**Product:** a teen-size soccer humanoid robot

**Who and why**
- A university team plays in a humanoid league and does research between matches.
- One robot should be able to enter both the kid and the teen class.
- Volume: one robot a year.

**Size and mass**
- Standing height 800 to 900 mm, where the two classes overlap.
- No more than 9 kg, so that one person can catch and carry it.
- Each foot, with everything on it, within 230 × 140 mm.

**What it must do**
- Walk on artificial turf, kick, and get up by itself after a fall.
- Crouch by at least 140 mm with its soles flat and trunk upright.
- Look 100° to either side and 60° below the horizontal. League rules allow only human-like senses.

**Loads and duty**
- Kick: a short 200 N push straight back at the middle of the foot's front, about 35 mm above the floor.
- Caught by its handle when it falls: 220 N upward.
- Several falls a match, forward, backward and onto the arms.
- Half an hour of play on one charge, at 150 W average and 14.8 V nominal.

**Must fit**
- The team's mini PC: 117 × 112 × 35 mm, 0.45 kg, 12 to 19 V, 25 W. All its leads but one spare USB port are at the rear. It must come out with the legs in place.

**Handling**
- A helper behind the robot can stop all motors with one blow; the computer stays on.
- Battery change at the pitch without tools.
- Indoor use, dry.

**Making it**
- The university workshop mills, turns, prints, saws, welds and does sheet work. Outside firms offer casting, moulding, laser cutting, finishing and circuit boards, and the usual dealers supply drives, bearings and electronics.

## Design

**What the numbers ask of the legs**

I start from mass, because it sizes every joint. I set the loads by 7.4 kg, or 73 N. The height band leaves about 430 mm from floor to hip if torso and head are to hold a PC, a battery and a camera.

In walking, one leg carries everything. With the thigh 15° forward, the knee sees 73 N × 165 mm × sin 15° = 3.1 N m. Hip roll is worse. The body less one leg, about 5.7 kg, hangs some 73 mm inboard of the standing hip, which makes 4.1 N m. At the toe edge the ankle needs 73 N × 106 mm = 7.7 N m.

A smart servo with 10 N m of stall torque (Dynamixel MX-106) covers these briefly. It brings its own gears, encoder and controller, so no belts or outside gears are needed. Separate motors and gearboxes could be lighter, but would be a development of their own for one robot a year. Arms and neck get the smaller MX-64, at 7.3 N m. It saves 27 g each, and its horn has the same bolt circle.

**One knee or two**

With 385 mm from hip to ankle, a single knee gives two links of 192 mm. To crouch by 165 mm it must bend 110°, and it stands 158 mm off the load line. Two knees 55 mm apart between links of 165 mm bend 60° each, at 143 mm. That is a tenth less torque. Each servo turns 330° a second, so two in a row also swing the shank at up to 660° a second for a kick. The price is one more servo a leg, 153 g. I take the double knee. Each leg then has seven axes, each arm three and the neck two: 22 in all.

**Hip and ankle**

Pitch and roll axes should cross, which keeps the leg's geometry simple. I put the pitch servo in front and the roll servo behind it, tied by two 4 mm side plates, a saddle and a front plate with an idler on the roll axis. Turned over, the same block is the ankle, so four blocks share one set of drawings.

Hip yaw is different. If the leg hung on the horn alone, roll and pitch servos at stall would tilt it with 14 N m. On the 8 mm output shaft that is 14,000 / 50.3 = 278 MPa, before any fall. So each leg turns in a crossed roller bearing, 30 × 41 × 5, just below the horn, and I allow 34 N m of tilt there. A shim chosen at assembly, nominally 0.5 mm, closes the gap between hub and horn, so the servo gives torque and takes no thrust.

The hip's rear cheek passes the roll torque into the hip bar through two 3 mm dowels 28 mm apart: 10 N m / 28 mm = 357 N each.

**A torso that opens from behind**

The PC is 112 mm deep and must come out over standing legs. A bent or printed tub would save screws, but would have to be emptied from the top, past neck and shoulders. I use four 3 mm plates on 6 mm decks: 160 wide, 110 deep, 246 high. The decks lie in 1 mm grooves of the side plates, and the PC slides out on its bar once the back plate, the PC's leads, the arms' two supply plugs and the bar's four screws are off. It stands 10 mm proud in front, so a printed chest guard, 14 to 16 mm deep at that height, runs up both sides and over it.

**Falling**

Two printed ribs stand 32 mm behind the back, 5 mm beyond the stop button. At the shoulders a rigid bracket would send each blow into the roll servo's gears. I put a polyurethane torsion spring between roll horn and bracket, with four S-shaped spokes. I estimate 0.36 N m a degree, still to be tested. A pin in a plain bush carries the side load, and dowels stop the spring at 20° each way.

To push the body up, each arm takes a quarter of 8.6 kg: 21.1 N × 340 mm = 7.2 N m with the arm level, against 7.3 N m at stall. So the elbows must stay bent.

**Materials and processes for one robot**

No mould or die pays at this volume. Plates, decks and blocks are milled from 6061-T6. Brackets, webs, forearm plates and the battery door are laser-cut from 5052, which takes a bend of one thickness inside radius. Yaw hubs and spring pins are turned. Head, arm tips and studs are printed in ABS, guards and handle in PETG. Carbon limb plates would be lighter, but at an estimated 8.6 kg I stay with aluminium. Dowels in one round hole and one slot line up the cage's front and back, the servo blocks and the rear hip cheeks.

**Power and leads**

A four-cell 6.5 Ah pack lies across the back of the pelvis. The cage alone has room for one 35 mm deep, but that holds 5.2 Ah and, with a fifth kept back, plays for only 25 minutes. This one is 45 mm deep, so its door stands 10 mm off the back plate on two glued spacers. Bent lips cover the pack's ends, and two thumb screws hold the door. A servo plug bears 3 A, yet the six servos below hip yaw draw 7.6 A at rated torque, so a daisy chain fails. Each leg gets its own 1.5 mm² supply pair through splice boxes, with one thin pigtail to each of these six. Slack lies in coils inside thigh and shank. The stop button breaks the coil of the servos' relay; the computer has its own fuse and rail.

**Building and service**

Each leg is built on the bench, from the hip block down to the foot. The pelvis takes bearings, shims, yaw servos and power board before the cage closes round it. The controller stack is lowered onto its rails and the PC slides in from behind; shoulder servos, top deck and the wired back plate follow. Each leg comes in from the front, with its front hip cheek last, then the arm on that side; the head goes on at the end.

**Check against the brief**

- Height: met, 879 mm with straight legs, under 900.
- Mass: not shown yet. A tally of the pieces comes to 8.3 kg, not my 7.4, and the leads add some 0.3: 8.6 kg against 9. Joint torques may rise by a sixth. To be weighed; if over, limb plates in carbon.
- Foot: met, 200 × 122 mm over the toe bar, within 230 × 140.
- Crouch: met by geometry, 165 mm against 140, with knees and ankles at 60°. On two feet each knee then holds 42.2 N × 143 mm = 6.0 N m, which is for seconds only.
- View: the axes allow 120° to each side and 70° down; to be tested with the leads on.
- Senses: missed. The inertial unit has a magnetometer, which isn't human-like; it must be a six-axis one.
- Kick: to be tested. The toe bar sees 65 MPa if its five posts share the load, but 315, past yield, if the middle one bears it alone: it must be wider. Held steadily, 200 N would put 36 N m on the lower knee and 88 on the yaw bearing. How much the foot's inertia takes has to be worked out.
- Handle: 220 N × 166 mm / 4 gives about 18 MPa in the arch, low for PETG, but the 5.75 mm lugs, if clamped, see up to 59: they must be thicker. To be tested as printed.
- Half an hour: met on paper with a new pack. It holds 6.5 Ah × 14.8 V = 96 Wh; with a fifth kept back, 77 Wh / 150 W = 31 minutes. That leaves next to nothing for wear, so play is still to be timed on a used pack, and the pack enlarged if short.
- Walking on turf, falls and getting up: to be tested.
- Stop: planned in the circuit; its relay isn't in the model yet. To be placed, and tested on the finished board.
- Battery without tools: met, by thumb screws and a plug.
- PC: met; 117 mm wide, it leaves to the rear through a 154 mm gap with the legs on.

Some weak spots stay open. On one leg, hip roll and knee work above their rated 2 N m and will run warm; for how long must be worked out. A full pack gives 16.8 V, 2 V over the servos' rating, so their rail needs a regulator. Neck pan and shoulder pitch hang on their horns alone, whose shafts must be checked for falls. If the robot sits back hard, the battery door's lower thumb screw can meet the ground before the hips do, so it needs a guard. The driven axes have no hard stops, only software limits; stops must be added. With shoulder roll at −10° and the spring pushed in 10° more, the upper arm touches screw heads, so that limit must exceed 0°.

design.py (build123d, millimetres) builds the pieces and their assembly, and ends with product, the parts list, where each made piece names the folder of its shop programs. Part 1 of 4:

FILE: design.py
"""Teen-size soccer humanoid with double knees: 22 smart servos in an open frame of plates."""

from collections import defaultdict, namedtuple
from contextlib import contextmanager
from functools import cache
from math import ceil, cos, radians, sin, tan

from build123d import *


SIDES = (1, -1)  # the robot's left and right
X, Y, Z = Vector(1, 0, 0), Vector(0, 1, 0), Vector(0, 0, 1)
UP = (Align.CENTER, Align.CENTER, Align.MIN)
DOWN = (Align.CENTER, Align.CENTER, Align.MAX)

# ---- Holes and stock
M2, M25, M3 = 2.0, 2.5, 3.0
CLEAR_M2, CLEAR_M25, CLEAR_M3 = 2.2, 2.7, 3.4
CBORE_M25, CBORE_M3, CSINK_M25, CSINK_M3 = 5.0, 6.4, 5.6, 6.72
HEADS = {M2: (3.8, 2, 1.5), M25: (4.5, 2.5, 2), M3: (5.5, 3, 2.5)}  # ISO 4762: across, high, key
BUTTON_HEADS = {M25: (4.7, 1.4, 1.5), M3: (5.7, 1.65, 2)}  # ISO 7380
CLINCH_HOLE = 4.2  # self-clinching nut M3
INSERT_M25, INSERT_M3, INSERT_DEPTH = 3.5, 4.0, 5.5  # holes for heat-set inserts
EDGE_DEPTH, DECK_TAP = 9, 10  # tapped holes in the edges of plates and of decks
# ISO 2338 dowels are pressed to the floor of a blind hole; the plate that a pair locates slips on with one round hole and one slot
Dowel = namedtuple("Dowel", "d length sunk slip")
DOWEL, DRIVE_DOWEL = Dowel(2, 6, 4, 2.05), Dowel(3, 8, 6, 3.02)
SLOT_PLAY = 0.3  # each way along a slot
LEAD_IN, FORK_PLAY = 0.3, 0.1  # chamfer on what goes into a seat or fork, and the room at each cheek of a one-piece fork
SHEET = 2  # limb plates, webs and brackets; the inner radius of a bend is the sheet's thickness

# ---- Dynamixel MX-106 and MX-64: the output is z, the tail lies toward -y
Servo = namedtuple("Servo", "name tail face flange horn")
SERVO_HEAD = 13  # axis to the head end
SERVO_W, CASE_W, LID_W = 40.2, 29, 28  # over flanges, middle case and raised lids
LID_H, LID_SHORT = 3.5, 6.5  # the lids stand above the flanges and end short of the tail
FLANGE_T, FLANGE_X, FLANGE_YS = 3.5, 17.3, (-8, -30)  # to be checked on a servo before the plates are cut
TAIL_X, TAIL_IN = 11, 2.8  # the pair of holes at the tail
HORN_D, HORN_T, HORN_H, HORN_PCD = 28, 3, 3.5, 22  # Robotis HN05: eight M2.5 on a 22 circle
PILOT_D, PILOT_H, PILOT_HOLE, PILOT_FIT = 10, 2, 10.2, 10.05
SHAFT_D, SHAFT_L = 8, 6
BADGE_D, SEAM = 9, 0.4  # the round pad among the tail's ribs; the seams of the cases
SOCKET_Y, SOCKET_DEPTH = -26, 2
PLUG_L, PLUG_W, PLUG_H = 12.4, 9, 6.5  # four poles at 2.5 pitch
LEAD_X, PLUG_NEAR, PLUG_FAR = 17.8, SOCKET_Y + PLUG_L / 2, SOCKET_Y - PLUG_L / 2  # where leads leave a plug, between the flanges
PLUG_TOP = CASE_W / 2 - SOCKET_DEPTH + PLUG_H
PLUG_GRIP = 0.04
LOOM, SLEEVED = 8, 6  # diameters: spiral wrap, and the sleeves across the chest
LEAD = 5  # a limb's lead: two 1.5 mm2 FEP cores of 2.2 and the bus pair of 1.3, 4.4 across in a 0.3 sleeve
PIGTAIL = 3.5  # to one plug: four 0.33 mm2 cores of 1.3, the largest that its contacts take
CORD, THIN = 4, 3.5  # two 0.75 mm2 cores or five fine ones, and USB
FINE_WIRE, LIGHT_WIRE, WIRE, HEAVY_WIRE = 1.6, 2.2, 2.8, 3.6  # single silicone wires of 0.25, 0.75, 1.5 and 2.5 mm2
CLIP_L, CLIP_W, CLIP_T, CLIP_H = 8, 10, 0.8, LEAD_X - CASE_W / 2  # stuck-on clips take a moving lead's pull off its plug
CLIP_NEAR, CLIP_FAR, BYPASS = -10, -43.5, 8.5  # on a servo's side; a limb's lead passes a plug this far off its middle
SPLICE_L, SPLICE_W, SPLICE_T = 36, 14, 7  # the box in which pigtails are soldered to a limb's lead
LID_PLAY = 0.3
CUT_W = LID_W + 2 * LID_PLAY
LARGE = Servo("MX106", 65.1 - SERVO_HEAD, 23, 23 - LID_H, 23 + HORN_H)
MEDIUM = Servo("MX64", 61.1 - SERVO_HEAD, 20.5, 20.5 - LID_H, 20.5 + HORN_H)

# ---- Skeleton; heights on the torso count from the hip axes
HIP_X, YAW_Y = 56, 20
LIMB = 165  # thigh and shank
KNEE = 55  # between the two knee axes
ANKLE_H = 37  # above the sole
SHOULDER_X, SPINE_Y, SHOULDER_Z = 123, 16, 258
UPPER_ARM, ELBOW_AHEAD, FOREARM = 118, 10, 222

# ---- Walk-ready pose, degrees from the straight one
HIP_ROLL, HIP_PITCH, UPPER_KNEE, LOWER_KNEE = 2.5, 15, 14, 13
ANKLE_PITCH = UPPER_KNEE + LOWER_KNEE - HIP_PITCH
SHOULDER_PITCH, SHOULDER_ROLL, ELBOW, HEAD_TILT = -42, {1: 17, -1: 22}, 85, 14

# ---- Torso
CAGE_W, CAGE_WALL = 160, 3  # four flat plates, screwed to the edges of the decks
CAGE_D = 110
CAGE_FRONT, CAGE_Z0, CAGE_Z1 = -36, 43, 289
CAGE_BACK, CAGE_Y = CAGE_FRONT + CAGE_D, CAGE_FRONT + CAGE_D / 2
WINDOW_R = 3.5
DECK_T, SEAT_DEPTH, SEAT_W, SEAT_END = 6, 3, 41, 17
GROOVE, GROOVE_PLAY = 1, 0.2  # the decks lie in grooves of the side plates, and slide in them
DECK_X, DECK_Y0, DECK_Y1 = CAGE_W / 2 - CAGE_WALL + GROOVE, CAGE_FRONT + CAGE_WALL, CAGE_BACK - CAGE_WALL
PACKER_T, PACKER_W, PACKER_END = 4, 42, -5  # lifts a yaw servo, so that its horn stands above the bearing
YAW_Z = CAGE_Z0 + DECK_T + PACKER_T + LARGE.flange
PAN_Z = CAGE_Z1 - SEAT_DEPTH - MEDIUM.flange
PITCH_X = CAGE_W / 2 - CAGE_WALL - MEDIUM.flange
CORNER_X, RAIL_X = 74, 64
Deck = namedtuple("Deck", "z side front back")  # underside, and its screws: y in the side plates, x in front and back
PELVIS = Deck(CAGE_Z0, (-20, 60), (20,), (30, 60))
BRIDGE = Deck(YAW_Z + LARGE.flange, (1,), (CORNER_X,), ())
BOARD_RAIL = Deck(114, (-14, 52), (CORNER_X,), (CORNER_X,))
PC_BAR = Deck(189, (0, 20), (), ())
TOP_DECK = Deck(CAGE_Z1 - DECK_T, (-20, 45), (47.5,), (30,))
DECKS = (PELVIS, BRIDGE, BOARD_RAIL, PC_BAR, TOP_DECK)
CAGE_DOWEL_X, CAGE_DOWEL_Z = 38, PELVIS.z + DECK_T / 2  # in front and back
# Windows of the cage as (from, to, bottom, top); those of the front are mirrored
CHEST_WINDOW = (-71, 71, 133, 282)
FRONT_WINDOWS = ((40, 70, 101, 122), (2.5, 36, 101, 122), (40, 72, 52, 89), (2.5, 36, 52, 89))
SIDE_WINDOWS = ((-26, 30, 53, 88), (38, 64, 53, 70), (-26, 15, 102, 110), (23, 64, 102, 110), (-26, 15, 141, 184), (23, 64, 125, 184),
                (-26, 15, 200, 234), (23, 64, 200, 234), (36, 58, 241, 277))
BACK_WINDOWS = ((-74.5, 74.5, 50, 110), (-67, -41, 118, 134), (41, 67, 118, 134), (-67, -3, 140, 184), (3, 67, 140, 184), (-67, 67, 190, 237),
                (-67, -16, 243, 279), (16, 31, 243, 279))
GUARD_W, GUARD_RAIL, GUARD_Z0, GUARD_R = 158, 8, 128, 7
GUARD_PROFILE = ((GUARD_Z0, 3), (195, 14), (255, 16), (275, 13), (CAGE_Z1, 7))  # height, depth
GUARD_SCREWS = [(s * 74.8, z) for s in SIDES for z in (142, 200, 238)]
GUARD_HOLE = 3.1  # ISO 273 coarse for M2.5: takes up the print's error in pitch
BUMPER_W, BUMPER_D, BUMPER_Z0, BUMPER_Z1, BUMPER_RAMP, BUMPER_FLOOR = 10, 32, 104, 284, 7, 3  # two ribs on the back
BUMPER_ZS = (BOARD_RAIL.z + DECK_T / 2, 192, 267)  # their screws; the lowest goes on into the board rail
HANDLE_TOP, HANDLE_R, HANDLE_INNER_R, HANDLE_T = 339, 110, 125, 15
HANDLE_W, HANDLE_Y, HANDLE_LUG, HANDLE_FOOT = 14, 65, 6, 10
HANDLE_PLAY = 0.25  # between each lug and the cage; the arch springs that far as its screws are tightened
HANDLE_ZS = (TOP_DECK.z + DECK_T / 2, TOP_DECK.z + DECK_T / 2 - HANDLE_FOOT)

# ---- Electrics
PCB_T, PCB_R, PCB_HOLE = 1.6, 2, 3.2
PC_W, PC_D, PC_H, PC_FRONT, PC_SCREW_X = 117, 112, 35, -46, 47.5
PC_Y, PC_Z = PC_FRONT + PC_D / 2, PC_BAR.z + DECK_T
PC_PORT_Z, PC_FRONT_USB, PC_USB_XS, PC_JACK_X = 14, -29, (30, -10), -42
USB_W, USB_H, USB_L = 12, 4.5, 8  # USB-A shell
MINI_USB_W, MINI_USB_H, MICRO_USB_W, MICRO_USB_H, MICRO_USB_L = 6.8, 3, 6.85, 1.8, 5  # USB mini-B and micro-B shells
JACK_D, GRIP_L, GRIP_H, GRIP_T, MICRO_GRIP_T = 5.5, 12, 16, 8, 7  # 5.5 x 2.5 barrel; angled grips
SHIELD_W, SHIELD_D, SHIELD_POST = 144, 100, 15
SHIELD_Z = BOARD_RAIL.z + DECK_T + SHIELD_POST
SHIELD_HOLES = [(s * 68, t * 45) for s in SIDES for t in SIDES]
BUS_XS, BUS_YS = [-41 + 13.8 * k for k in range(6)], (-45, -37.5)
BRANCHES = {"left leg": (BUS_XS[3], BUS_YS[0]), "right leg": (BUS_XS[4], BUS_YS[0]), "neck": (BUS_XS[5], BUS_YS[0]),
            "left arm": (BUS_XS[3], BUS_YS[1]), "right arm": (BUS_XS[4], BUS_YS[1])}
BUS_SOCKETS = [*[(x, BUS_YS[0]) for x in BUS_XS[:3]], *BRANCHES.values()]  # three are spare
SOCKET_L, SOCKET_W, SOCKET_H, SOCKET_WALL, BRANCH_PLUG_H = 13, 5.8, 6, 1, 9  # Molex 5267, four poles
CONTROLLER_W, CONTROLLER_D, CONTROLLER_AT = 119, 66, (3, 13.5)  # STM32F429 Discovery
PIN_PITCH, HEADER_PINS, HEADER_H, PIN_BAR = 2.54, 32, 8.5, 2.5
HEADERS = [(CONTROLLER_AT[0] + 18, CONTROLLER_AT[1] + t * 11 * PIN_PITCH) for t in SIDES]
CONTROLLER_Z = SHIELD_Z + PCB_T + HEADER_H
USER_USB = Vector(CONTROLLER_W / 2, 0, PIN_BAR - 1.3)  # the processor's own micro-AB socket, under the display's end
BUTTON_X, BUTTON_Y, BUTTON_W, BUTTON_H = -20, 20, 6, 3.5  # its user and reset buttons
DISPLAY_W, DISPLAY_D, DISPLAY_T, DISPLAY_X = 54, 43, 4, 28
IMU_W, IMU_D, IMU_AT, IMU_PINS_Y = 21, 16, (5, 13.5), -6.5
POWER_W, POWER_D, POWER_POST = 126, 62, 8
POWER_Z = BRIDGE.z + DECK_T + POWER_POST
POWER_HOLES = [(s * 36, t * 26.5) for s in SIDES for t in SIDES]
XT60_W, XT60_H, XT60_NOSE, XT60_GRIP, XT60_PITCH = 15.5, 8.2, 8, 9, 7.2  # Amass XT60
INLET_W, INLET_H, INLET_R, INLET_L, INLET_SCREWS = 18.5, 11, 2.5, 14, 25  # Amass XT60E-M panel socket
INLET_FLANGE_W, INLET_FLANGE_H, INLET_FLANGE_T = 34, 15, 3.5
INLET_XS, INLET_Z = {"battery": 20, "bench": -20}, 126.5  # in the back, between the bumpers
BATTERY_PORT, PORT_PINS, PORT_HOLE = (52, 24), 16.35, 2.7  # the power board's Amass XT60PW-M: its mouth
FUSE_W, FUSE_T, FUSE_H, BLADE_W, BLADE_T, BLADE_L, BLADE_PITCH = 10.9, 3.8, 8.8, 2.8, 0.8, 7.5, 8.1  # mini blade fuse, ISO 8820-3
HOLDER_W, HOLDER_D, HOLDER_H, HOLDER_Y = 13.5, 11, 6, -29  # the fuses lie along the board's front edge, and pull out through the front windows
HOLDER_LEGS, HOLDER_HOLE = 5, 1.8  # each pole stands on two legs
FUSES = {"main": (52, 30), "computer": (24.5, 5), "left leg": (-10, 15), "right leg": (-24.5, 15), "shield": (-52, 20)}  # x and amperes
XT30_L, XT30_W, XT30_H, XT30_NOSE, XT30_GRIP, XT30_PITCH, XT30_HOLE = 10.2, 5.2, 10.7, 6, 7, 5, 1.8  # Amass XT30UPB
LEG_OUTLETS = {1: (6, -16.5), -1: (-27, -11)}  # under the power board
ARM_OUTLETS = {s: (s * 67.5, -8) for s in SIDES}  # on the shield
TERMINAL_PITCH, TERMINAL_BACK, TERMINAL_MOUTH, TERMINAL_END = 5.08, 2, 10, 20  # Phoenix MSTB, measured from the pins
TERMINAL_H, TERMINAL_PLUG_H, TERMINAL_ENTRY = 8.6, 15, 5.5
RAIL_POLES, BACK_POLES = 4, 6  # the shield's two plus and two minus; the back's stop button, main switch and bench inlet
TERMINAL_Y = POWER_D / 2 - TERMINAL_MOUTH  # the row of pins along the power board's rear edge
TERMINALS = {"Rail": (-51.5, RAIL_POLES), "Terminal": (-25.5, 2), "Back": (14.5, BACK_POLES)}  # x and poles; the two-pole one feeds the PC
CONTROL_X, CONTROL_L, XH_W, XH_H, XH_AHEAD = -10.7, 14.9, 5.75, 7, 2.2  # JST XH, five poles, lying in the same row
RESET_AT, RESET_L, XH_PITCH = (-46, 7), 7.4, 2.5  # JST XH, two poles, upright
SERVO_PADS, SERVO_PAD_PITCH, CONTROL_PADS = (-60, -30), 6, (13, -5)  # where leads are soldered into the shield
BATTERY_L, BATTERY_D, BATTERY_H = 142, 45, 49
DOOR_POST, BED_Y = 10, 54.5  # the battery stands out of the cage, and its door off the back; the middle of the foam inside the cage
PAD_L, PAD_D, PAD_T, PAD_SQUEEZED = 136, 28, 3, 2
BATTERY_Y, BATTERY_Z = CAGE_BACK + DOOR_POST - PAD_SQUEEZED - BATTERY_D / 2, PELVIS.z + DECK_T + PAD_T
BUFFER_W, BUFFER_T, BUFFER_Z = 26, (CAGE_W - BATTERY_L) / 2 - CAGE_WALL, 84
CUSHION_W, CUSHION_T = 12, 15  # between the battery and the board rails
DOOR_W, DOOR_Z0, DOOR_Z1, DOOR_TAB = 156, 50.5, 98, 9
DOOR_ZS = (PELVIS.z + DECK_T / 2, 115)  # its thumb screws
FLANK_CLIP = (16, 48)  # y and z of the hip leads' clips on the cage
RESET_Y, RESET_Z, ROCKER_W, ROCKER_H, ROCKER_R, ROCKER_DEPTH = 0, 129, 13.5, 8.5, 1.1, 10  # the reset switch's cut-out, and its case behind the wall's face
BEZEL_W, BEZEL_H, BEZEL_T, ROCKER_PANEL = 15, 10.5, 1.5, CAGE_WALL - GROOVE
MAIN_X, MAIN_Z, MAIN_D = 46, 260, 20
STOP_Z, STOP_D, STOP_THREAD, STOP_RISE, STOP_TRAVEL = 260, 16, 9.5, 27, 4  # the stop button, in the middle of the back under the handle
STOP_HEAD_D, STOP_HEAD_H, STOP_COLLAR, STOP_COLLAR_H, STOP_NUT_H, STOP_PANEL = 30, 14, 20, 5, 4, 2
STOP_DEEP, STOP_BLOCK_W, STOP_BLOCK_L, STOP_TAB_W, STOP_TAB_L, STOP_TAB_PITCH = 28, 8.8, 17.8, 2.8, 6, 13.3

# ---- Neck and head; the head's origin is the tilt axis
NECK_GAP = 3  # room for the horn screws under the tilt servo
TILT_H = SHEET + NECK_GAP + MEDIUM.tail
TILT_Z = PAN_Z + MEDIUM.horn + TILT_H
HEAD_W, HEAD_Z0, HEAD_Z1, HEAD_R, HEAD_WALL = 92, 29, 101, 5, 2.4
HEAD_D = 60
FACE_T, RELIEF = 7, 1.6
CHEEK_X, CHEEK_R, CHEEK_Z, CHEEK_FLOOR, CHEEK_LEAD = 32.5, 15, 12, 3, 3
CHIN_Y, CHIN_LAND, CHIN_H = 4 - HEAD_D / 2, 1.2, 9
EAR_D, EAR_H, EAR_Y, EAR_Z = 26, 3, -4, 59
LENS_Z, LENS_D, NOSE_D = 65.5, 8, 12
EYE_X, EYE_Z, EYE_D, LINE_W = 22.5, 78.5, 25, 2.2
BROW = ((30, 88.5), (28, 95.5), (7, 84), (8.5, 80))
MOUTH_W, MOUTH_H, MOUTH_Z, TOOTH_W, TOOTH_H, TOOTH_GAP = 60, 19, 45, 9.4, 5.2, 1.4
HEAD_SCREWS = [(s * 38, z) for s in SIDES for z in (HEAD_Z0 + 7.5, HEAD_Z1 - 7.5)]
POST_D, POST_FLOOR = 13, 4
CAMERA_W, CAMERA_H, CAMERA_D, CAMERA_LEAD_X = 80, 29, 24, 24
CLAMP_W, CLAMP_T, CLAMP_SCREW = 16, 3, 22
CLAMP_D = CAMERA_D + PAD_T - 1  # squeezes its foam pad by a third

# ---- Arms
SPRING_D, SPRING_T, SPRING_RIM, SPRING_HUB, SPRING_PCD, SPRING_FLOOR = 56, 10, 46, 28.6, 51, 6
RIM_SLEEVE, HUB_SLEEVE, SLEEVE_GRIP = 3, 4, 0.2  # the screws clamp brass sleeves, not polyurethane
SPRING_TRAVEL = 20  # degrees each way
PIN_BOSS_D, PIN_SEAT, PIN_FLANGE_T, PIN_END, PIN_PLAY = 13, PILOT_H + 0.5, 3.5, 14.8, 0.04  # the pin through the spring's hub
CROSS_D, STOP_PCD, NOTCH_FLOOR, NOTCH_R, ACCESS_D = 34, 30, 12.3, 1.6, 6  # the stop: dowels in the cover, between lobes of the pin's flange
BUSH_BORE, BUSH_D, BUSH_L, BUSH_FLANGE_D, BUSH_FLANGE_T = 8, 10, 7.5, 15, 1  # flanged plain bush
SPOKE_W, SPRING_FILLET = 3, 1.05
# Centre lines of the S-spokes from hub to rim: start, heading, then straights (length) and bends (radius, angle)
LONG_SPOKE = ((7, 11.5), 62, (2.5, (3, 95), (14, 45), 1, (7, -85)))
SHORT_SPOKE = ((12, 4), 55, (2.5, (2.7, -150), 3, (2.7, 85), 4.5))
SPRING_RELIEF, SPRING_RELIEF_D, SPRING_RECESS = 0.5, SPRING_RIM + 0.2, 42  # spokes, pin and cover stay clear of each other from stop to stop
COVER_T, COVER_BOSS_D, COVER_BOSS_H = 2, 36, 3
YOKE_GAP = 2 * MEDIUM.horn + SPRING_T + COVER_T + COVER_BOSS_H + 2 * FORK_PLAY
YOKE_W, YOKE_T, YOKE_R, YOKE_REACH = 30, 3, 4, SHOULDER_X - PITCH_X - MEDIUM.horn
YOKE_WINDOW, YOKE_HOLE_Z, YOKE_HOLE = (-8, 8, 13, 16.5), 21.5, 5  # the openings in its legs keep two thicknesses off the bends
ROLL_SERVO_Y = YOKE_GAP / 2 - FORK_PLAY - MEDIUM.horn
FRAME_Y0, FRAME_Y1, FRAME_WEB, FRAME_NOTCH = -39, -2, 3.5, 11
FRAME_HOLES = [(t * 10.5, y) for t in SIDES for y in (-7, -19, -31)]
UPPER_ARM_W, ELBOW_R = 42, 16
FOREARM_T, FOREARM_KINK, FOREARM_SET = 2, 56, 3
FOREARM_EDGE = ((14, 100), (16, 128), (22, 166), (18, 200))  # half width, distance from the elbow
TIP_R, TIP_START = 10, 146
TIP_SCREWS = ((17, 166), (-17, 166), (14, 193), (-14, 193), (0, 216.5))
PADDLE_WINDOW = (136, 170, 208, 11)  # start, widest place, end, half width

# ---- Legs
BLOCK_T, BLOCK_PLATE = 4, 3
BLOCK_FRONT, BLOCK_BACK, BLOCK_TOP, BLOCK_W = 21, 24, 13, 48
BLOCK_EDGE_X = LARGE.flange + BLOCK_T / 2
FRONT_SCREW_ZS, FRONT_DOWEL_Z = (8, -15), -3.5
SADDLE_SCREW_ZS, SADDLE_DOWEL_Z = (9, -42), 4.5
BLOCK_DOWELS = [((-BLOCK_FRONT, FRONT_DOWEL_Z, BLOCK_T / 2), X), ((BLOCK_BACK, SADDLE_DOWEL_Z, BLOCK_T / 2), -X)]  # they bring the roll idler in line with its horn
FRONT_PLATE = (17, -33)  # top and bottom
ROLL_Y = BLOCK_BACK + BLOCK_PLATE + LARGE.flange  # the roll servo lies behind the pitch servo
BLOCK_SPLICE_Y = BLOCK_BACK + SPLICE_L / 2  # on the roll servo's head
FORK_Y0, FORK_Y1 = -(BLOCK_FRONT + BLOCK_PLATE + HORN_H), ROLL_Y + LARGE.horn
# Each leg turns in a crossed roller bearing round its yaw horn; that bears 34 N m of tilt, and leaves the servo only the torque
BEARING_BORE, BEARING_D, BEARING_T = 30, 41, 5  # IKO CRBT305A
INNER_SHOULDER, OUTER_SHOULDER = 34, 37  # the diameters that bear on its rings
BEARING_RECESS, BEARING_SUNK = BEARING_D + 0.1, 1  # in the pelvis deck
BEARING_NIP = 0.2  # each seat is this much shorter than the bearing, so that the screws clamp its ring
RING_W, RING_L, RING_T, RING_R, RING_SEAT = 48, 54, 5, 5, BEARING_T - BEARING_SUNK - BEARING_NIP
RING_SCREWS = [(s * 18.5, t * 21) for s in SIDES for t in SIDES]
HUB_LIP, HUB_SPIGOT, SPIGOT_PLAY = 1.5, 14, 0.05
HIP_BAR_W, HIP_BAR_TOP, HIP_SCREW_X = 37, CAGE_Z0 + BEARING_SUNK - BEARING_T, 13.5
SHIM_T = YAW_Z - LARGE.horn - HIP_BAR_TOP - BEARING_T - HUB_LIP  # 0.5 between hub and horn
BAR_RELIEF, BAR_RELIEF_D = 1.7, 70  # where the hip bar swings under the bearing's ring
REAR_SCREW_X, HIP_DOWEL_X = 8, 14  # two dowels take the roll torque from the rear cheek into the bar
HIP_BAR_TAPS = [((s * x, y, DECK_T / 2), way) for s in SIDES for x, y, way in ((HIP_SCREW_X, FORK_Y0, Y), (REAR_SCREW_X, FORK_Y1, -Y))]
HIP_DOWELS = [((s * HIP_DOWEL_X, FORK_Y1, DECK_T / 2), -Y) for s in SIDES]
LIMB_W, LIMB_END_R, KNEE_END_R, LIMB_SLOT_W = 46, 17, 19, 13
WEB_FLANGE, WEB_SCREW, TRUSS_W, TRUSS_BAR, TRUSS_END, WEB_HOLE = 13, 7, 35, 5, 8, 2.7
Web = namedtuple("Web", "start end screws cells")  # measured from the hip or ankle axis
THIGH_WEB, SHANK_WEB = Web(60, 145, 4, 2), Web(77, 135, 3, 1)
WEB_AHEAD = 26  # their faces before the limb's axis: a lead passes between web and servo with the knee folded and the toes pointed
REAR_WEB = Web(84, 108, 2, 0)
LOBE_H, LOBE_R, LOBE_X0, LOBE_X1, LOBE_Y0, LOBE_Y1 = 18, 8, 16.5, 25.5, -21, -5
CAP_Y = -12
CORNER_R = 2.1  # the knee block's inside corners
KNEE_BLOCK_H, KNEE_BLOCK_BACK, KNEE_BORE, KNEE_SCREW_YS, KNEE_CAP_X = 14, 16, 10, (2.5, 11.5), 11
KNEE_TAPS = [*[((s * KNEE_CAP_X, CAP_Y, 0), Y) for s in SIDES], *[((s * LARGE.flange, y, 0), -X * s) for s in SIDES for y in KNEE_SCREW_YS]]
SOLE_W, SOLE_L, SOLE_T, SOLE_R, SOLE_OUT, TOE_Y = 108, 200, 3, 7, 13, -106
STUD_H, STUD_D, STUD_TIP = 7, 14, 10
STUDS = [(s * 40, y) for s in SIDES for y in (-82, 78)]
ANKLE_W, ANKLE_FOOT = 48, 32
ANKLE_NUTS = [(s * 17, y) for s in SIDES for y in (10, 24)]  # from the bracket's inner face
TOE_W0, TOE_W1, TOE_H, TOE_FOOT, TOE_T, TOE_RIM = 102, 124, 27, 20, 3, 5
TOE_SLOT_W, TOE_SLOT_PITCH, TOE_SLOT_Z0, TOE_SLOT_Z1 = 24, 29.5, 11, 21.5
TOE_SCREWS = [(x, 10) for x in (-43, 0, 43)]
HIP_Z = STUD_H + SOLE_T + ANKLE_H + cos(radians(HIP_ROLL)) * (
    LIMB * cos(radians(HIP_PITCH)) + KNEE * cos(radians(HIP_PITCH - UPPER_KNEE)) + LIMB * cos(radians(ANKLE_PITCH)))


# ======== Features that many pieces share

def horn_points(count=8):
    """The horn's bolt circle; four screws take its diagonal holes."""
    return [(HORN_PCD / 2 * cos(radians(45 + 360 * k / count)), HORN_PCD / 2 * sin(radians(45 + 360 * k / count))) for k in range(count)]


def hub_points():
    """The four horn holes between the diagonal ones."""
    return horn_points()[1::2]


def row(count, pitch):
    return [pitch * (k - (count - 1) / 2) for k in range(count)]


def on(points, z):
    return [(x, y, z) for x, y in points]


def side_points():
    return [(s * FLANGE_X, y) for s in SIDES for y in FLANGE_YS]


def tail_points(servo):
    return [(s * TAIL_X, TAIL_IN - servo.tail) for s in SIDES]


def flange_points(servo):
    return side_points() + tail_points(servo)


def far_points(servo):
    """The four holes nearest the tail: they hold the tilt servo, and the yaw servos beside their bearings."""
    return side_points()[1::2] + tail_points(servo)


def rim_points():
    return [(SPRING_PCD / 2 * cos(radians(a)), SPRING_PCD / 2 * sin(radians(a))) for a in range(0, 360, 60)]


def stop_points():
    return [(STOP_PCD / HORN_PCD * x, STOP_PCD / HORN_PCD * y) for x, y in horn_points(4)]


def web_screws(web):
    """Distances of a web's screws from the hip or ankle axis."""
    first, last = web.start + 5.5, web.end - 5.5
    return [first + (last - first) * k / (web.screws - 1) for k in range(web.screws)]


def holes(points, d):
    with Locations(*points):
        Circle(d / 2, mode=Mode.SUBTRACT)


def hole_and_slot(x, ys, d):
    """Round holes at -x, and slots at +x that take up an error in their pitch."""
    holes([(-x, y) for y in ys], d)
    with Locations(*[(x, y) for y in ys]):
        SlotOverall(d + 2 * SLOT_PLAY, d, mode=Mode.SUBTRACT)


def horn_holes(count=8):
    Circle(PILOT_HOLE / 2, mode=Mode.SUBTRACT)
    holes(horn_points(count), CLEAR_M25)


def box(x0, x1, y0, y1, r=0, mode=Mode.ADD):
    """A rectangle between these bounds, in the open sketch."""
    with Locations(((x0 + x1) / 2, (y0 + y1) / 2)):
        if r:
            RectangleRounded(abs(x1 - x0), abs(y1 - y0), r, mode=mode)
        else:
            Rectangle(abs(x1 - x0), abs(y1 - y0), mode=mode)


def window(x0, x1, y0, y1, r=WINDOW_R):
    box(x0, x1, y0, y1, r, Mode.SUBTRACT)


def symmetric(*half, mode=Mode.ADD):
    """A polygon from the corners of its right half, listed from the bottom up."""
    return Polygon(*half, *[(-x, y) for x, y in reversed(half) if x], align=None, mode=mode)


def servo_seat(servo, open_end=False, screws=flange_points):
    """The opening for a servo's lid and horn, with the holes for its flange screws."""
    with BuildSketch() as seat:
        box(-CUT_W / 2, CUT_W / 2, LID_SHORT - LID_PLAY - servo.tail, 2 * SERVO_HEAD if open_end else 0)
        fillet(seat.vertices().group_by(Axis.Y)[0], 2.2)
        if not open_end:
            Circle(CUT_W / 2)
        with Locations(*screws(servo)):
            Circle(CLEAR_M25 / 2)
    return seat.sketch


def edge_holes(points, way, d, depth=EDGE_DEPTH):
    """Holes that start at the points and run along way, in the open part."""
    with Locations(*[Plane(p, z_dir=way).location for p in points]):
        Cylinder(d / 2, depth, align=UP, mode=Mode.SUBTRACT)


def channel(width, height, t=SHEET, r=SHEET):
    """Section of a bent U with the inner radius r: its back lies on y = 0, its legs rise to height."""
    with BuildSketch() as section:
        box(-width / 2, width / 2, 0, 2 * height, r + t)
        window(t - width / 2, width / 2 - t, t, 2 * height - t, r)
        box(-width, width, 0, height, mode=Mode.INTERSECT)
    return section.sketch


def angle(foot, height):
    """Section of a bent L: its heel is the origin, its foot runs along x."""
    with BuildSketch() as section:
        box(0, 2 * foot, 0, 2 * height, 2 * SHEET)
        window(SHEET, 2 * foot, SHEET, 2 * height, SHEET)
        box(0, foot, 0, height, mode=Mode.INTERSECT)
    return section.sketch


def fork_leg(root_w, root, straight=0):
    """Leg of a hip or ankle fork: the axis is the origin, the root lies at y = root, two ears guard the far end."""
    with BuildSketch() as leg:
        symmetric((7, -14.5), (8.5, -18.5), (13, -18.5), (15, -8), *([(root_w / 2, root - straight)] if straight else []), (root_w / 2, root))
        fillet(leg.vertices().filter_by_position(Axis.Y, -19, -14), 1.6)
        horn_holes()
    return leg.sketch


# ======== Torso

def deck_screws(deck):
    """Where a deck's screws pass the cage: the point on the outer wall, and the way out."""
    z = deck.z + DECK_T / 2
    return [*[(Vector(s * CAGE_W / 2, y, z), X * s) for s in SIDES for y in deck.side],
            *[(Vector(s * x, CAGE_FRONT, z), -Y) for s in SIDES for x in deck.front],
            *[(Vector(s * x, CAGE_BACK, z), Y) for s in SIDES for x in deck.back]]


def wall_points(way):
    """The decks' screws in the front or back plate as x and z, or in a side plate as y and z."""
    return [(point.Y if way.X else point.X, point.Z) for deck in DECKS for point, out in deck_screws(deck) if out == way]


def deck_taps(deck):
    """The mouths of the tapped holes in a deck's edges, and their ways."""
    taps = [(point - out * (CAGE_WALL - GROOVE * abs(out.X)) - Z * deck.z, -out) for point, out in deck_screws(deck)]
    taps += [(Vector(s * DECK_X, HANDLE_Y, DECK_T / 2), -X * s) for s in SIDES if deck is TOP_DECK]
    taps += [(Vector(0, DECK_Y1, DOOR_ZS[0] - deck.z), -Y)] * (deck is PELVIS)
    return [(mouth, way) for mouth, way in taps if deck is not BOARD_RAIL or mouth.X > 0]


def pelvis_dowels():
    return [(Vector(s * CAGE_DOWEL_X, y, CAGE_DOWEL_Z - PELVIS.z), way) for s in SIDES for y, way in ((DECK_Y0, Y), (DECK_Y1, -Y))]


def tap_edges(taps, d, depth=EDGE_DEPTH):
    for mouth, way in taps:
        edge_holes([mouth], way, d, depth)


def grooves():
    """Bottom and top of each deck's groove; the pelvis deck bears upward, the others lie on their ledges."""
    return [(deck.z - GROOVE_PLAY * (deck is PELVIS), deck.z + DECK_T + GROOVE_PLAY * (deck is not PELVIS)) for deck in DECKS]


def rocker_pocket():
    """Thins the wall to what the reset switch's barbs grip."""
    with BuildSketch() as pocket:
        with Locations((RESET_Y, RESET_Z)):
            RectangleRounded(ROCKER_W + 5, ROCKER_H + 3, 2.5)
    return pocket.sketch


def ring_points():
    return [(s * HIP_X + x, YAW_Y + y) for s in SIDES for x, y in RING_SCREWS]


def pan_seat():
    with BuildSketch() as seat:
        box(-SEAT_W / 2, SEAT_W / 2, DECK_Y0 - WINDOW_R, SPINE_Y + SEAT_END, WINDOW_R)
    return seat.sketch


def cage_side():
    """A side plate, inside up: x points backward, y is the torso's height."""
    with BuildPart() as side:
        with BuildSketch():
            box(DECK_Y0, DECK_Y1, CAGE_Z0, CAGE_Z1)
            for bounds in SIDE_WINDOWS:
                window(*bounds)
            with Locations(Location((SPINE_Y, SHOULDER_Z), -90)):
                add(servo_seat(MEDIUM), mode=Mode.SUBTRACT)
            holes([*wall_points(X), (HANDLE_Y, HANDLE_ZS[0])], CLEAR_M3)
            holes([(HANDLE_Y, HANDLE_ZS[1])], M3)
        extrude(amount=CAGE_WALL)
        with BuildSketch(Plane.XY.offset(CAGE_WALL)):
            for z0, z1 in grooves():
                box(DECK_Y0, DECK_Y1, z0, z1)
        extrude(amount=-GROOVE, mode=Mode.SUBTRACT)
    return side.part


@cache
def make_cage_left():
    with BuildPart() as side:
        add(cage_side())
        mirror(about=Plane.YZ, mode=Mode.REPLACE)
    return side.part


@cache
def make_cage_right():
    """Also carries the reset switch."""
    with BuildPart() as side:
        add(cage_side())
        with BuildSketch():
            with Locations((RESET_Y, RESET_Z)):
                RectangleRounded(ROCKER_W + 0.1, ROCKER_H + 0.1, ROCKER_R)
        extrude(amount=CAGE_WALL, mode=Mode.SUBTRACT)
        with BuildSketch(Plane.XY.offset(ROCKER_PANEL)):
            add(rocker_pocket())
        extrude(amount=GROOVE, mode=Mode.SUBTRACT)
    return side.part


@cache
def make_cage_front():
    """Outside up, y being the torso's height."""
    with BuildPart() as front:
        with BuildSketch():
            box(-CAGE_W / 2, CAGE_W / 2, CAGE_Z0, CAGE_Z1, 2)
            window(*CHEST_WINDOW, 6)
            for x0, x1, z0, z1 in FRONT_WINDOWS:
                for s in SIDES:
                    window(s * x0, s * x1, z0, z1)
            holes(wall_points(-Y), CLEAR_M3)
            hole_and_slot(CAGE_DOWEL_X, [CAGE_DOWEL_Z], DOWEL.slip)
            holes(GUARD_SCREWS, M25)
        extrude(amount=CAGE_WALL)
    return front.part


def inlet_points():
    return [(x + t * INLET_SCREWS / 2, INLET_Z) for x in INLET_XS.values() for t in SIDES]


def bumper_taps():
    return [(s * CORNER_X, z) for s in SIDES for z in BUMPER_ZS[1:]]


@cache
def make_cage_back():
    """Inside up, y being the torso's height. Its leads are plugged into the power board through the battery's opening.
    With it off, the PC slides out on its bar, and an angled key reaches the shield's screws."""
    with BuildPart() as back:
        with BuildSketch():
            box(-CAGE_W / 2, CAGE_W / 2, CAGE_Z0, CAGE_Z1, 2)
            for bounds in BACK_WINDOWS:
                window(*bounds)
            with Locations(*[(x, INLET_Z) for x in INLET_XS.values()]):
                RectangleRounded(INLET_W + 0.4, INLET_H + 0.4, INLET_R, mode=Mode.SUBTRACT)
            holes(inlet_points(), CLEAR_M25)
            holes([(MAIN_X, MAIN_Z)], MAIN_D + 0.2)
            holes([(0, STOP_Z)], STOP_D + 0.2)
            holes([*wall_points(Y), (0, DOOR_ZS[0])], CLEAR_M3)
            holes([(0, DOOR_ZS[1])], CLINCH_HOLE)
            hole_and_slot(CAGE_DOWEL_X, [CAGE_DOWEL_Z], DOWEL.slip)
            holes(bumper_taps(), M3)
        extrude(amount=CAGE_WALL)
    return back.part


@cache
def make_pelvis_deck():
    """Drawn underside up, with the seats of the yaw bearings; it carries the yaw servos, and the battery on its rear bar."""
    axes = [(s * HIP_X, YAW_Y) for s in SIDES]
    with BuildPart() as deck:
        with BuildSketch():
            box(-DECK_X, DECK_X, DECK_Y0, DECK_Y1, 2)
            window(-31, 31, 6, 39)
            for s in SIDES:
                window(s * 3, s * 31, -22, 0)
                window(s * 3, s * 65, 47, 60)
            with Locations(*axes):
                add(servo_seat(LARGE, screws=far_points), mode=Mode.SUBTRACT)
            holes(axes, OUTER_SHOULDER)
            holes(ring_points(), M3)
        extrude(amount=DECK_T)
        edge_holes(on(axes, DECK_T), -Z, BEARING_RECESS, BEARING_SUNK)
        tap_edges(deck_taps(PELVIS), M3, DECK_TAP)
        tap_edges(pelvis_dowels(), DOWEL.d, DOWEL.sunk)
    return deck.part


@cache
def make_bridge():
    """Ties the upper flanges of the yaw servos to the cage, and carries the power board."""
    with BuildPart() as bridge:
        with BuildSketch():
            box(-DECK_X, DECK_X, DECK_Y0, -DECK_Y0, 2)
            window(-32, 32, -24, 22)
            holes(POWER_HOLES, M3)
            with Locations(*[(s * HIP_X, YAW_Y) for s in SIDES]):
                add(servo_seat(LARGE, open_end=True), mode=Mode.SUBTRACT)
        extrude(amount=DECK_T)
        tap_edges(deck_taps(BRIDGE), M3, DECK_TAP)
    return bridge.part


@cache
def make_board_rail():
    """The left one of two that carry the shield; turned round, it is the right one."""
    with BuildPart() as rail:
        with BuildSketch():
            box(RAIL_X, DECK_X, DECK_Y0, DECK_Y1, 1)
            holes([(x, y + CAGE_Y) for x, y in SHIELD_HOLES if x > 0], M3)
        extrude(amount=DECK_T)
        tap_edges(deck_taps(BOARD_RAIL), M3, DECK_TAP)
    return rail.part


@cache
def make_pc_bar():
    with BuildPart() as bar:
        with BuildSketch():
            box(-DECK_X, DECK_X, PC_Y - 15, PC_Y + 15, 2)
            for s in SIDES:
                window(s * 3, s * 41, PC_Y - 9, PC_Y + 9)
            holes([(s * PC_SCREW_X, PC_Y) for s in SIDES], CLEAR_M3)
        extrude(amount=DECK_T)
        tap_edges(deck_taps(PC_BAR), M3, DECK_TAP)
    return bar.part


@cache
def make_top_deck():
    """Drawn seat up; it is fitted seat down, with the pan servo under it."""
    with BuildPart() as deck:
        with BuildSketch():
            box(-DECK_X, DECK_X, DECK_Y0, DECK_Y1, 2)
            window(-19, 19, 39, 65)
            for s in SIDES:
                window(s * 25, s * 70, -27, 15)
                window(s * 25, s * 66, 23, 60)
            with Locations((0, SPINE_Y)):
                add(servo_seat(MEDIUM), mode=Mode.SUBTRACT)
        extrude(amount=DECK_T)
        with BuildSketch(Plane.XY.offset(DECK_T)):
            add(pan_seat())
        extrude(amount=-SEAT_DEPTH, mode=Mode.SUBTRACT)
        tap_edges(deck_taps(TOP_DECK), M3, DECK_TAP)
    return deck.part


@cache
def make_chest_guard():
    """The rim that takes a fall on the chest; it lies on its back, y being the torso's height."""
    with BuildPart() as guard:
        with BuildSketch() as rim:
            box(-GUARD_W / 2, GUARD_W / 2, GUARD_Z0, CAGE_Z1)
            fillet(rim.vertices().group_by(Axis.Y)[-1], GUARD_R)
            window(GUARD_RAIL - GUARD_W / 2, GUARD_W / 2 - GUARD_RAIL, GUARD_Z0 - 10, CHEST_WINDOW[3], 3)
        extrude(amount=20)
        with BuildSketch(Plane.YZ):
            with BuildLine():
                Spline(*GUARD_PROFILE)
                Polyline(GUARD_PROFILE[-1], (CAGE_Z1, 0), (GUARD_Z0, 0), GUARD_PROFILE[0])
            make_face()
        extrude(amount=GUARD_W, both=True, mode=Mode.INTERSECT)
        edge_holes([(x, z, 0) for x, z in GUARD_SCREWS], Z, GUARD_HOLE)
        edge_holes([(x, z, SHEET) for x, z in GUARD_SCREWS], Z, CBORE_M25, 20)
        with BuildSketch():  # room for the heads of the top deck's screws
            for s in SIDES:
                box(s * TOP_DECK.front[0] - CBORE_M3 / 2, s * TOP_DECK.front[0] + CBORE_M3 / 2, CHEST_WINDOW[3], CAGE_Z1)
        extrude(amount=SHEET, mode=Mode.SUBTRACT)
    return guard.part


@cache
def make_bumper():
    """A rib that takes a fall on the back, 5 clear of the stop button; it lies on its side, x pointing backward."""
    with BuildPart() as bumper:
        with BuildSketch() as outline:
            Polygon((0, BUMPER_Z0), (BUMPER_D, BUMPER_Z0), (BUMPER_D, BUMPER_Z1 - 2 * BUMPER_RAMP), (BUMPER_D - BUMPER_RAMP, BUMPER_Z1), (0, BUMPER_Z1), align=None)
            fillet(outline.vertices().filter_by(lambda v: v.X > 0), 6)
            for low, high in zip(BUMPER_ZS, BUMPER_ZS[1:]):
                for k in range(3):
                    with Locations((BUMPER_D / 2, low + (high - low) * (k + 1) / 4)):
                        SlotOverall(BUMPER_D - 12, 13, mode=Mode.SUBTRACT)
        extrude(amount=BUMPER_W / 2, both=True)
        edge_holes([(0, z, 0) for z in BUMPER_ZS], X, CLEAR_M3)
        edge_holes([(BUMPER_FLOOR, z, 0) for z in BUMPER_ZS], X, CBORE_M3, BUMPER_D)
    return bumper.part


@cache
def make_battery_door():
    """Covers the battery and presses it into its foam; the battery's lead passes above it.
    Its lips end 0.5 short of the cage, so that it bears on its two spacers."""
    with BuildPart() as door:
        with BuildSketch(Plane((0, 0, SHEET), x_dir=X, z_dir=Y)):
            add(channel(DOOR_W, SHEET + DOOR_POST - 0.5))
        extrude(amount=CAGE_Z1)
        with BuildSketch() as outline:
            box(-DOOR_W, DOOR_W, DOOR_Z0, DOOR_Z1)
            box(-DOOR_TAB, DOOR_TAB, DOOR_ZS[0] - 5, DOOR_ZS[1] + 5)
            fillet(outline.vertices().filter_by(lambda v: abs(v.X) < DOOR_TAB + 1), 3)
            holes([(0, z) for z in DOOR_ZS], CLEAR_M3)
        extrude(amount=2 * DOOR_POST, both=True, mode=Mode.INTERSECT)
    return door.part


@cache
def make_handle():
    with BuildPart() as handle:
        with BuildSketch() as arch:
            with Locations((0, HANDLE_TOP - HANDLE_R)):
                Circle(HANDLE_R)
            holes([(0, HANDLE_TOP - HANDLE_T - HANDLE_INNER_R)], 2 * HANDLE_INNER_R)
            box(-CAGE_W / 2 - HANDLE_LUG, CAGE_W / 2 + HANDLE_LUG, CAGE_Z1, HANDLE_TOP + 1, mode=Mode.INTERSECT)
            for s in SIDES:
                box(s * (CAGE_W / 2 + HANDLE_PLAY), s * (CAGE_W / 2 + HANDLE_LUG), HANDLE_ZS[1] - 6, CAGE_Z1 + 8)
            fillet(arch.vertices().group_by(Axis.Y)[0], 2)
        extrude(amount=HANDLE_W / 2, both=True)
        chamfer(handle.edges().filter_by(GeomType.CIRCLE).filter_by(lambda e: e.radius > 50), 1.5)
        for s in SIDES:
            edge_holes([(s * CAGE_W / 2, z, 0) for z in HANDLE_ZS], X * s, CLEAR_M3)
    return handle.part


def bare_board(width, depth, screws, outlets, wires=()):
    """wires are the holes of heavy wires and pins: their places and diameter."""
    with BuildPart() as board:
        with BuildSketch():
            RectangleRounded(width, depth, PCB_R)
            holes(screws, PCB_HOLE)
            holes([(x, y + pole) for x, y in outlets.values() for pole in row(2, XT30_PITCH)], XT30_HOLE)
            for points, d in wires:
                holes(points, d)
        extrude(amount=PCB_T)
    return board.part


@cache
def make_shield():
    return bare_board(SHIELD_W, SHIELD_D, SHIELD_HOLES, ARM_OUTLETS, [([(SERVO_PADS[0], SERVO_PADS[1] + y) for y in row(RAIL_POLES, SERVO_PAD_PITCH)], 2.15)])


@cache
def make_power_board():
    pins = [(BATTERY_PORT[0] + x, BATTERY_PORT[1] - PORT_PINS) for x in row(2, XT60_PITCH)]
    legs = [(x + pole, HOLDER_Y + HOLDER_D / 2 + y) for x, _ in FUSES.values() for pole in row(2, BLADE_PITCH) for y in row(2, HOLDER_LEGS)]
    return bare_board(POWER_W, POWER_D, POWER_HOLES, LEG_OUTLETS, [(pins, PORT_HOLE), (legs, HOLDER_HOLE)])


@cache
def make_battery_pad():
    with BuildPart() as pad:
        with BuildSketch():
            RectangleRounded(PAD_L, PAD_D, 3)
        extrude(amount=PAD_T)
    return pad.part


@cache
def make_battery_buffer():
    """Fills the room between the battery and a side plate or yaw servo."""
    with BuildPart() as buffer:
        with BuildSketch():
            RectangleRounded(BUFFER_W, BUFFER_W, 3)
        extrude(amount=BUFFER_T)
    return buffer.part


@cache
def make_battery_cushion():
    """Holds the battery down."""
    with BuildPart() as cushion:
        with BuildSketch():
            RectangleRounded(CUSHION_W, BUFFER_W, 3)
        extrude(amount=CUSHION_T)
    return cushion.part


# ======== Neck and head

@cache
def make_neck_bracket():
    """A U on the pan horn, whose legs take the tilt servo by its tail."""
    height = TILT_H + FLANGE_YS[1] + 4.5
    with BuildPart() as bracket:
        with BuildSketch(Plane.XZ):
            add(channel(2 * (MEDIUM.flange + SHEET), height))
        extrude(amount=SERVO_W / 2 + 0.9, both=True)
        with BuildSketch(Plane.YZ):
            with Locations((0, TILT_H)):
                add(servo_seat(MEDIUM, open_end=True))
        extrude(amount=SERVO_W, both=True, mode=Mode.SUBTRACT)
        edge_holes([(0, 0, 0)], Z, PILOT_HOLE, SHEET)
        edge_holes([(x, y, 0) for x, y in horn_points(4)], Z, CLEAR_M25, SHEET)
    return bracket.part


def head_outline(inset=0):
    with BuildSketch() as outline:
        box(inset - HEAD_W / 2, HEAD_W / 2 - inset, HEAD_Z0 + inset, HEAD_Z1 - inset)
        fillet(outline.vertices().group_by(Axis.Y)[-1], HEAD_R - inset)
    return outline.sketch

@cache
def make_face_plate():
    """Lies on its back, y being the head's height; the camera looks through the nose."""
    with BuildPart() as face:
        extrude(head_outline(), FACE_T)
        fillet(face.edges().group_by(Axis.Z)[-1].filter_by(lambda e: e.center().Y > HEAD_Z0 + 1), HEAD_R - 1)
        with BuildSketch(Plane.XY.offset(FACE_T)):
            with Locations((EYE_X, EYE_Z)):
                Circle(EYE_D / 2)
                Circle(EYE_D / 2 - LINE_W, mode=Mode.SUBTRACT)
            Polygon(BROW[1], (BROW[2][0], BROW[1][1]), BROW[2], align=None, mode=Mode.SUBTRACT)
            Polygon(*BROW, align=None)
            mirror(about=Plane.YZ)
            with Locations((0, LENS_Z)):
                Circle(NOSE_D / 2)
            with Locations((0, MOUTH_Z)):
                RectangleRounded(MOUTH_W, MOUTH_H, 2)
                Rectangle(MOUTH_W - 2 * LINE_W, MOUTH_H - 2 * LINE_W, mode=Mode.SUBTRACT)
                with GridLocations(TOOTH_W + TOOTH_GAP, TOOTH_H + TOOTH_GAP, 5, 2):
                    Rectangle(TOOTH_W, TOOTH_H)
        extrude(amount=RELIEF)
        edge_holes([(0, LENS_Z, 0)], Z, LENS_D + 0.4, FACE_T + RELIEF)
        edge_holes([(x, z, 0) for x, z in HEAD_SCREWS + [(0, LENS_Z + t * CLAMP_SCREW) for t in SIDES]], Z, INSERT_M3, INSERT_DEPTH)
    return face.part


@cache
def make_skull():
    """An open box behind the face, with ears, and two cheeks that grip the tilt servo's horn and idler."""
    front, back, inner = FACE_T - HEAD_D / 2, HEAD_D / 2, MEDIUM.horn + FORK_PLAY
    with BuildPart() as skull:
        with BuildSketch(Plane.XZ.offset(-front)):
            add(head_outline())
        extrude(amount=front - back)
        fillet(skull.edges().group_by(Axis.Y)[-1].filter_by(lambda e: e.center().Z > HEAD_Z0 + 1), HEAD_R - 2)
        with BuildPart(mode=Mode.ADD):  # the cheeks
            with BuildSketch(Plane.XZ):
                with BuildLine():
                    Polyline((HEAD_W / 2, HEAD_Z0 - CHIN_LAND), (HEAD_W / 2, HEAD_Z0), (inner, HEAD_Z0), (inner, CHEEK_LEAD - CHEEK_R),
                             (inner + CHEEK_LEAD / 3, -CHEEK_R), (CHEEK_X, -CHEEK_R), (CHEEK_X, CHEEK_Z))
                    TangentArc((CHEEK_X, CHEEK_Z), (HEAD_W / 2, HEAD_Z0 - CHIN_LAND), tangent=(0, 1))
                make_face()
                mirror(about=Plane.YZ)
            extrude(amount=HEAD_D, both=True)
            with BuildSketch(Plane.YZ):
                Circle(CHEEK_R)
                Polygon((1.5 - CHEEK_R, -6.4), (CHEEK_R - 1.5, -6.4), (back - HEAD_R, HEAD_Z0), (CHIN_Y, HEAD_Z0), (CHIN_Y, HEAD_Z0 - CHIN_H), align=None)
            extrude(amount=HEAD_W, both=True, mode=Mode.INTERSECT)
        for s in SIDES:
            with Locations(Plane((s * HEAD_W / 2, EAR_Y, EAR_Z), z_dir=X * s).location):
                Cone(EAR_D / 2 + EAR_H, EAR_D / 2, EAR_H, align=UP)
        with BuildSketch(Plane.XZ.offset(-front)):
            add(head_outline(HEAD_WALL))
            holes(HEAD_SCREWS, POST_D)
        extrude(amount=front - back + HEAD_WALL, mode=Mode.SUBTRACT)
        edge_holes([(x, front, z) for x, z in HEAD_SCREWS], Y, CLEAR_M3)
        edge_holes([(x, front + POST_FLOOR, z) for x, z in HEAD_SCREWS], Y, CBORE_M3, HEAD_D)
        with BuildSketch(Plane.XZ.offset(-back)):  # way out for the camera's lead and plug
            box(CAMERA_LEAD_X - 5, CAMERA_LEAD_X + 5, LENS_Z - 20, LENS_Z + 2, 3)
        extrude(amount=HEAD_WALL, mode=Mode.SUBTRACT)
        for s in SIDES:
            edge_holes([(s * MEDIUM.horn, y, z) for y, z in horn_points(4)], X * s, CLEAR_M25)
            edge_holes([(s * (MEDIUM.horn + CHEEK_FLOOR), y, z) for y, z in horn_points(4)], X * s, CBORE_M25, 20)
        with BuildSketch(Plane.YZ.offset(MEDIUM.horn)):  # the horn's pilot slides up this groove
            SlotCenterPoint((0, -CHEEK_R / 2), (0, 0), PILOT_D + 0.4)
        extrude(amount=PILOT_H + 0.3, mode=Mode.SUBTRACT)
    return skull.part


@cache
def make_camera_clamp():
    """A saddle over the camera's back; its feet lie on y = 0."""
    with BuildPart() as clamp:
        with BuildSketch():
            box(-CAMERA_H / 2 - CLAMP_T, CAMERA_H / 2 + CLAMP_T, 0, CLAMP_D + CLAMP_T)
            box(-CLAMP_SCREW - 4.5, CLAMP_SCREW + 4.5, 0, CLAMP_T + 1)
            window(-CAMERA_H / 2 - 0.3, CAMERA_H / 2 + 0.3, 0, CLAMP_D, 0)
        extrude(amount=CLAMP_W / 2, both=True)
        edge_holes([(t * CLAMP_SCREW, 0, 0) for t in SIDES], Y, CLEAR_M3)
    return clamp.part


@cache
def make_camera_pad():
    with BuildPart() as pad:
        with BuildSketch():
            RectangleRounded(CLAMP_W, CAMERA_H - 2, 2)
        extrude(amount=PAD_T)
    return pad.part


# ======== Arms

@cache
def make_shoulder_bracket():
    """A U on the pitch horn, whose legs take the spring cover and the roll idler."""
    with BuildPart() as bracket:
        with BuildSketch(Plane.YZ):
            add(channel(YOKE_GAP + 2 * YOKE_T, YOKE_REACH + YOKE_W / 2, YOKE_T, YOKE_R))
        extrude(amount=YOKE_W / 2, both=True)
        with BuildSketch(Plane.XZ):
            box(-YOKE_W / 2, YOKE_W / 2, 0, YOKE_REACH)
            with Locations((0, YOKE_REACH)):
                Circle(YOKE_W / 2)
                horn_holes()
            window(*YOKE_WINDOW, 1.5)
            holes([(0, YOKE_HOLE_Z)], YOKE_HOLE)
        extrude(amount=YOKE_GAP, both=True, mode=Mode.INTERSECT)
        edge_holes([(0, 0, 0)], Z, PILOT_HOLE, YOKE_T)
        edge_holes([(x, y, 0) for x, y in horn_points()], Z, CLEAR_M25, YOKE_T)
    return bracket.part


def spoke(start, heading, runs):
    point, way = Vector(start), X.rotate(Axis.Z, heading)
    with BuildSketch() as strip:
        with BuildLine() as line:
            for run in runs:
                edge = JernArc(point, way, *run) if isinstance(run, tuple) else Line(point, point + way * run)
                point, way = edge @ 1, edge % 1
        SlotArc(line.wire(), SPOKE_W)
    return strip.sketch


@cache
def make_torsion_spring():
    """Polyurethane of 55 Shore D (80 MPa): the hub goes on the roll horn, the rim on the cover.
    Four S-spokes give 1 degree for 0.36 N m. At the stops they hold 6.2 N m one way and 7.6 the other, about 1.2 J; the stops take what is more."""
    with BuildSketch() as gaps:
        Circle(SPRING_RIM / 2)
        Circle(SPRING_HUB / 2, mode=Mode.SUBTRACT)
        for turn in (0, 180):
            add([spoke(*LONG_SPOKE), spoke(*SHORT_SPOKE)], rotation=turn, mode=Mode.SUBTRACT)
    with BuildPart() as spring:
        with BuildSketch():
            Circle(SPRING_D / 2)
            for gap in gaps.faces():
                add(Face(gap.outer_wire().offset_2d(-SPRING_FILLET).offset_2d(SPRING_FILLET)), mode=Mode.SUBTRACT)
            holes([(0, 0)], PIN_BOSS_D + 0.2)
            holes(horn_points(4), CLEAR_M25)
            holes(hub_points(), HUB_SLEEVE - SLEEVE_GRIP)
            holes(rim_points(), RIM_SLEEVE - SLEEVE_GRIP)
        extrude(amount=SPRING_T)
        edge_holes([(0, 0, SPRING_T)], -Z, SPRING_RELIEF_D, SPRING_RELIEF)
        edge_holes([(0, 0, SPRING_FLOOR)], Z, SPRING_RECESS)
    return spring.part


def stop_notches():
    """The room between the lobes of the pin's flange, in which the cover's dowels swing."""
    swing = radians(SPRING_TRAVEL)
    flank = [(x, (DRIVE_DOWEL.d / 2 + x * sin(swing)) / cos(swing)) for x in (NOTCH_FLOOR, CROSS_D / 2 + DRIVE_DOWEL.d)]
    with BuildSketch() as notch:
        Polygon(*[(x, -y) for x, y in flank], *reversed(flank), align=None)
        fillet(notch.vertices(), NOTCH_R)
    with BuildSketch() as notches:
        with PolarLocations(0, 4, 45):
            add(notch.sketch)
    return notches.sketch


@cache
def make_spring_pin():
    """Sits on the roll horn's pilot, is clamped with the spring's hub, and runs in the cover's bush: the spokes carry only torque.
    The four lobes of its flange meet the cover's dowels at the ends of the travel."""
    with BuildPart() as pin:
        Cylinder(PIN_BOSS_D / 2, SPRING_FLOOR, align=UP)
        Cylinder((BUSH_BORE - PIN_PLAY) / 2, PIN_END, align=UP)
        with Locations((0, 0, SPRING_FLOOR + PIN_FLANGE_T)):
            Cylinder(HORN_D / 2, PIN_FLANGE_T, align=DOWN)
            Cylinder(CROSS_D / 2, PIN_FLANGE_T - SPRING_RELIEF, align=DOWN)
        chamfer(pin.edges().group_by(Axis.Z)[0] + pin.edges().group_by(Axis.Z)[-1], LEAD_IN)
        extrude(stop_notches(), PIN_END, dir=Z, mode=Mode.SUBTRACT)
        edge_holes([(0, 0, 0)], Z, PILOT_FIT, PIN_SEAT)
        with Locations(*on(hub_points(), SPRING_FLOOR + PIN_FLANGE_T)):
            CounterSinkHole(CLEAR_M25 / 2, CSINK_M25 / 2, counter_sink_angle=90)
    return pin.part


@cache
def make_spring_cover():
    """Screwed to the spring's rim from behind; the hub's four screws go in through it. The stop's dowels are pressed in flush with its boss."""
    with BuildPart() as cover:
        Cylinder(SPRING_D / 2, COVER_T, align=UP)
        Cylinder(COVER_BOSS_D / 2, COVER_T + COVER_BOSS_H, align=UP)
        chamfer(cover.edges().group_by(Axis.Z)[-1], LEAD_IN)
        for points, d in (([(0, 0)], BUSH_D), (hub_points(), ACCESS_D), (stop_points(), DRIVE_DOWEL.d), (horn_points(4), M25), (rim_points(), M2)):
            edge_holes(on(points, 0), Z, d)
    return cover.part


@cache
def make_side_frame():
    """A channel over one side of the roll servo, in the servo's axes; the loom passes in its notch, and the plug is drawn through it."""
    with BuildPart() as frame:
        with BuildSketch(Plane.XZ.offset(-FRAME_Y1)):
            box(CUT_W / 2, MEDIUM.horn, -MEDIUM.flange - SHEET, MEDIUM.flange + SHEET)
            window(0, MEDIUM.horn - FRAME_WEB, -MEDIUM.flange, MEDIUM.flange, 0)
        extrude(amount=FRAME_Y1 - FRAME_Y0)
        with BuildSketch(Plane.YZ):
            box(PLUG_FAR - 2, FRAME_Y1 + 10, -FRAME_NOTCH / 2, FRAME_NOTCH / 2, WINDOW_R)
        extrude(amount=MEDIUM.horn, mode=Mode.SUBTRACT)
        edge_holes([(MEDIUM.horn, y, z) for z, y in FRAME_HOLES], -X, M25, FRAME_WEB)
        edge_holes([(FLANGE_X, y, -MEDIUM.horn) for y in FLANGE_YS], Z, CLEAR_M25, 2 * MEDIUM.horn)
    return frame.part


@cache
def make_upper_arm_plate():
    """The roll axis passes the origin; x points backward."""
    with BuildPart() as plate:
        with BuildSketch() as outline:
            Polygon((-UPPER_ARM_W / 2, 6), (-UPPER_ARM_W / 2, -50), (-ELBOW_AHEAD - ELBOW_R, -UPPER_ARM - ELBOW_R), (ELBOW_R - ELBOW_AHEAD - 2.5, -UPPER_ARM - ELBOW_R),
                    (UPPER_ARM_W / 2, -40), (UPPER_ARM_W / 2, 6), align=None)
            fillet(outline.vertices().group_by(Axis.Y)[0], ELBOW_R - 2)
            fillet(outline.vertices().filter_by_position(Axis.Y, -51, 7), 12)
            with Locations((-4, -66)):
                SlotOverall(44, LIMB_SLOT_W, rotation=84, mode=Mode.SUBTRACT)
            holes(FRAME_HOLES, CLEAR_M25)
            window(-FRAME_NOTCH / 2, FRAME_NOTCH / 2, PLUG_FAR - 2, PLUG_NEAR + 8)  # for the roll servo's plug
            with Locations((-ELBOW_AHEAD, -UPPER_ARM)):
                horn_holes()
        extrude(amount=SHEET)
    return plate.part


def forearm_outline():
    """The forearm seen from the side, in the elbow servo's axes."""
    root = SERVO_W / 2 + 0.9
    with BuildSketch() as outline:
        with BuildLine():
            Polyline((0, -3), (root, -3), (root, -FOREARM_KINK - 2))
            waist = TangentArc((root, -FOREARM_KINK - 2), (root - 3, -78), tangent=(0, -1))
            for w, s in FOREARM_EDGE:
                waist = TangentArc(waist @ 1, (w, -s), tangent=waist % 1)
            TangentArc(waist @ 1, (0, -FOREARM - TIP_R / 2), tangent=waist % 1)
            mirror(about=Plane.YZ)
        make_face()
        fillet(outline.vertices().group_by(Axis.Y)[0], TIP_R)
    return outline.sketch
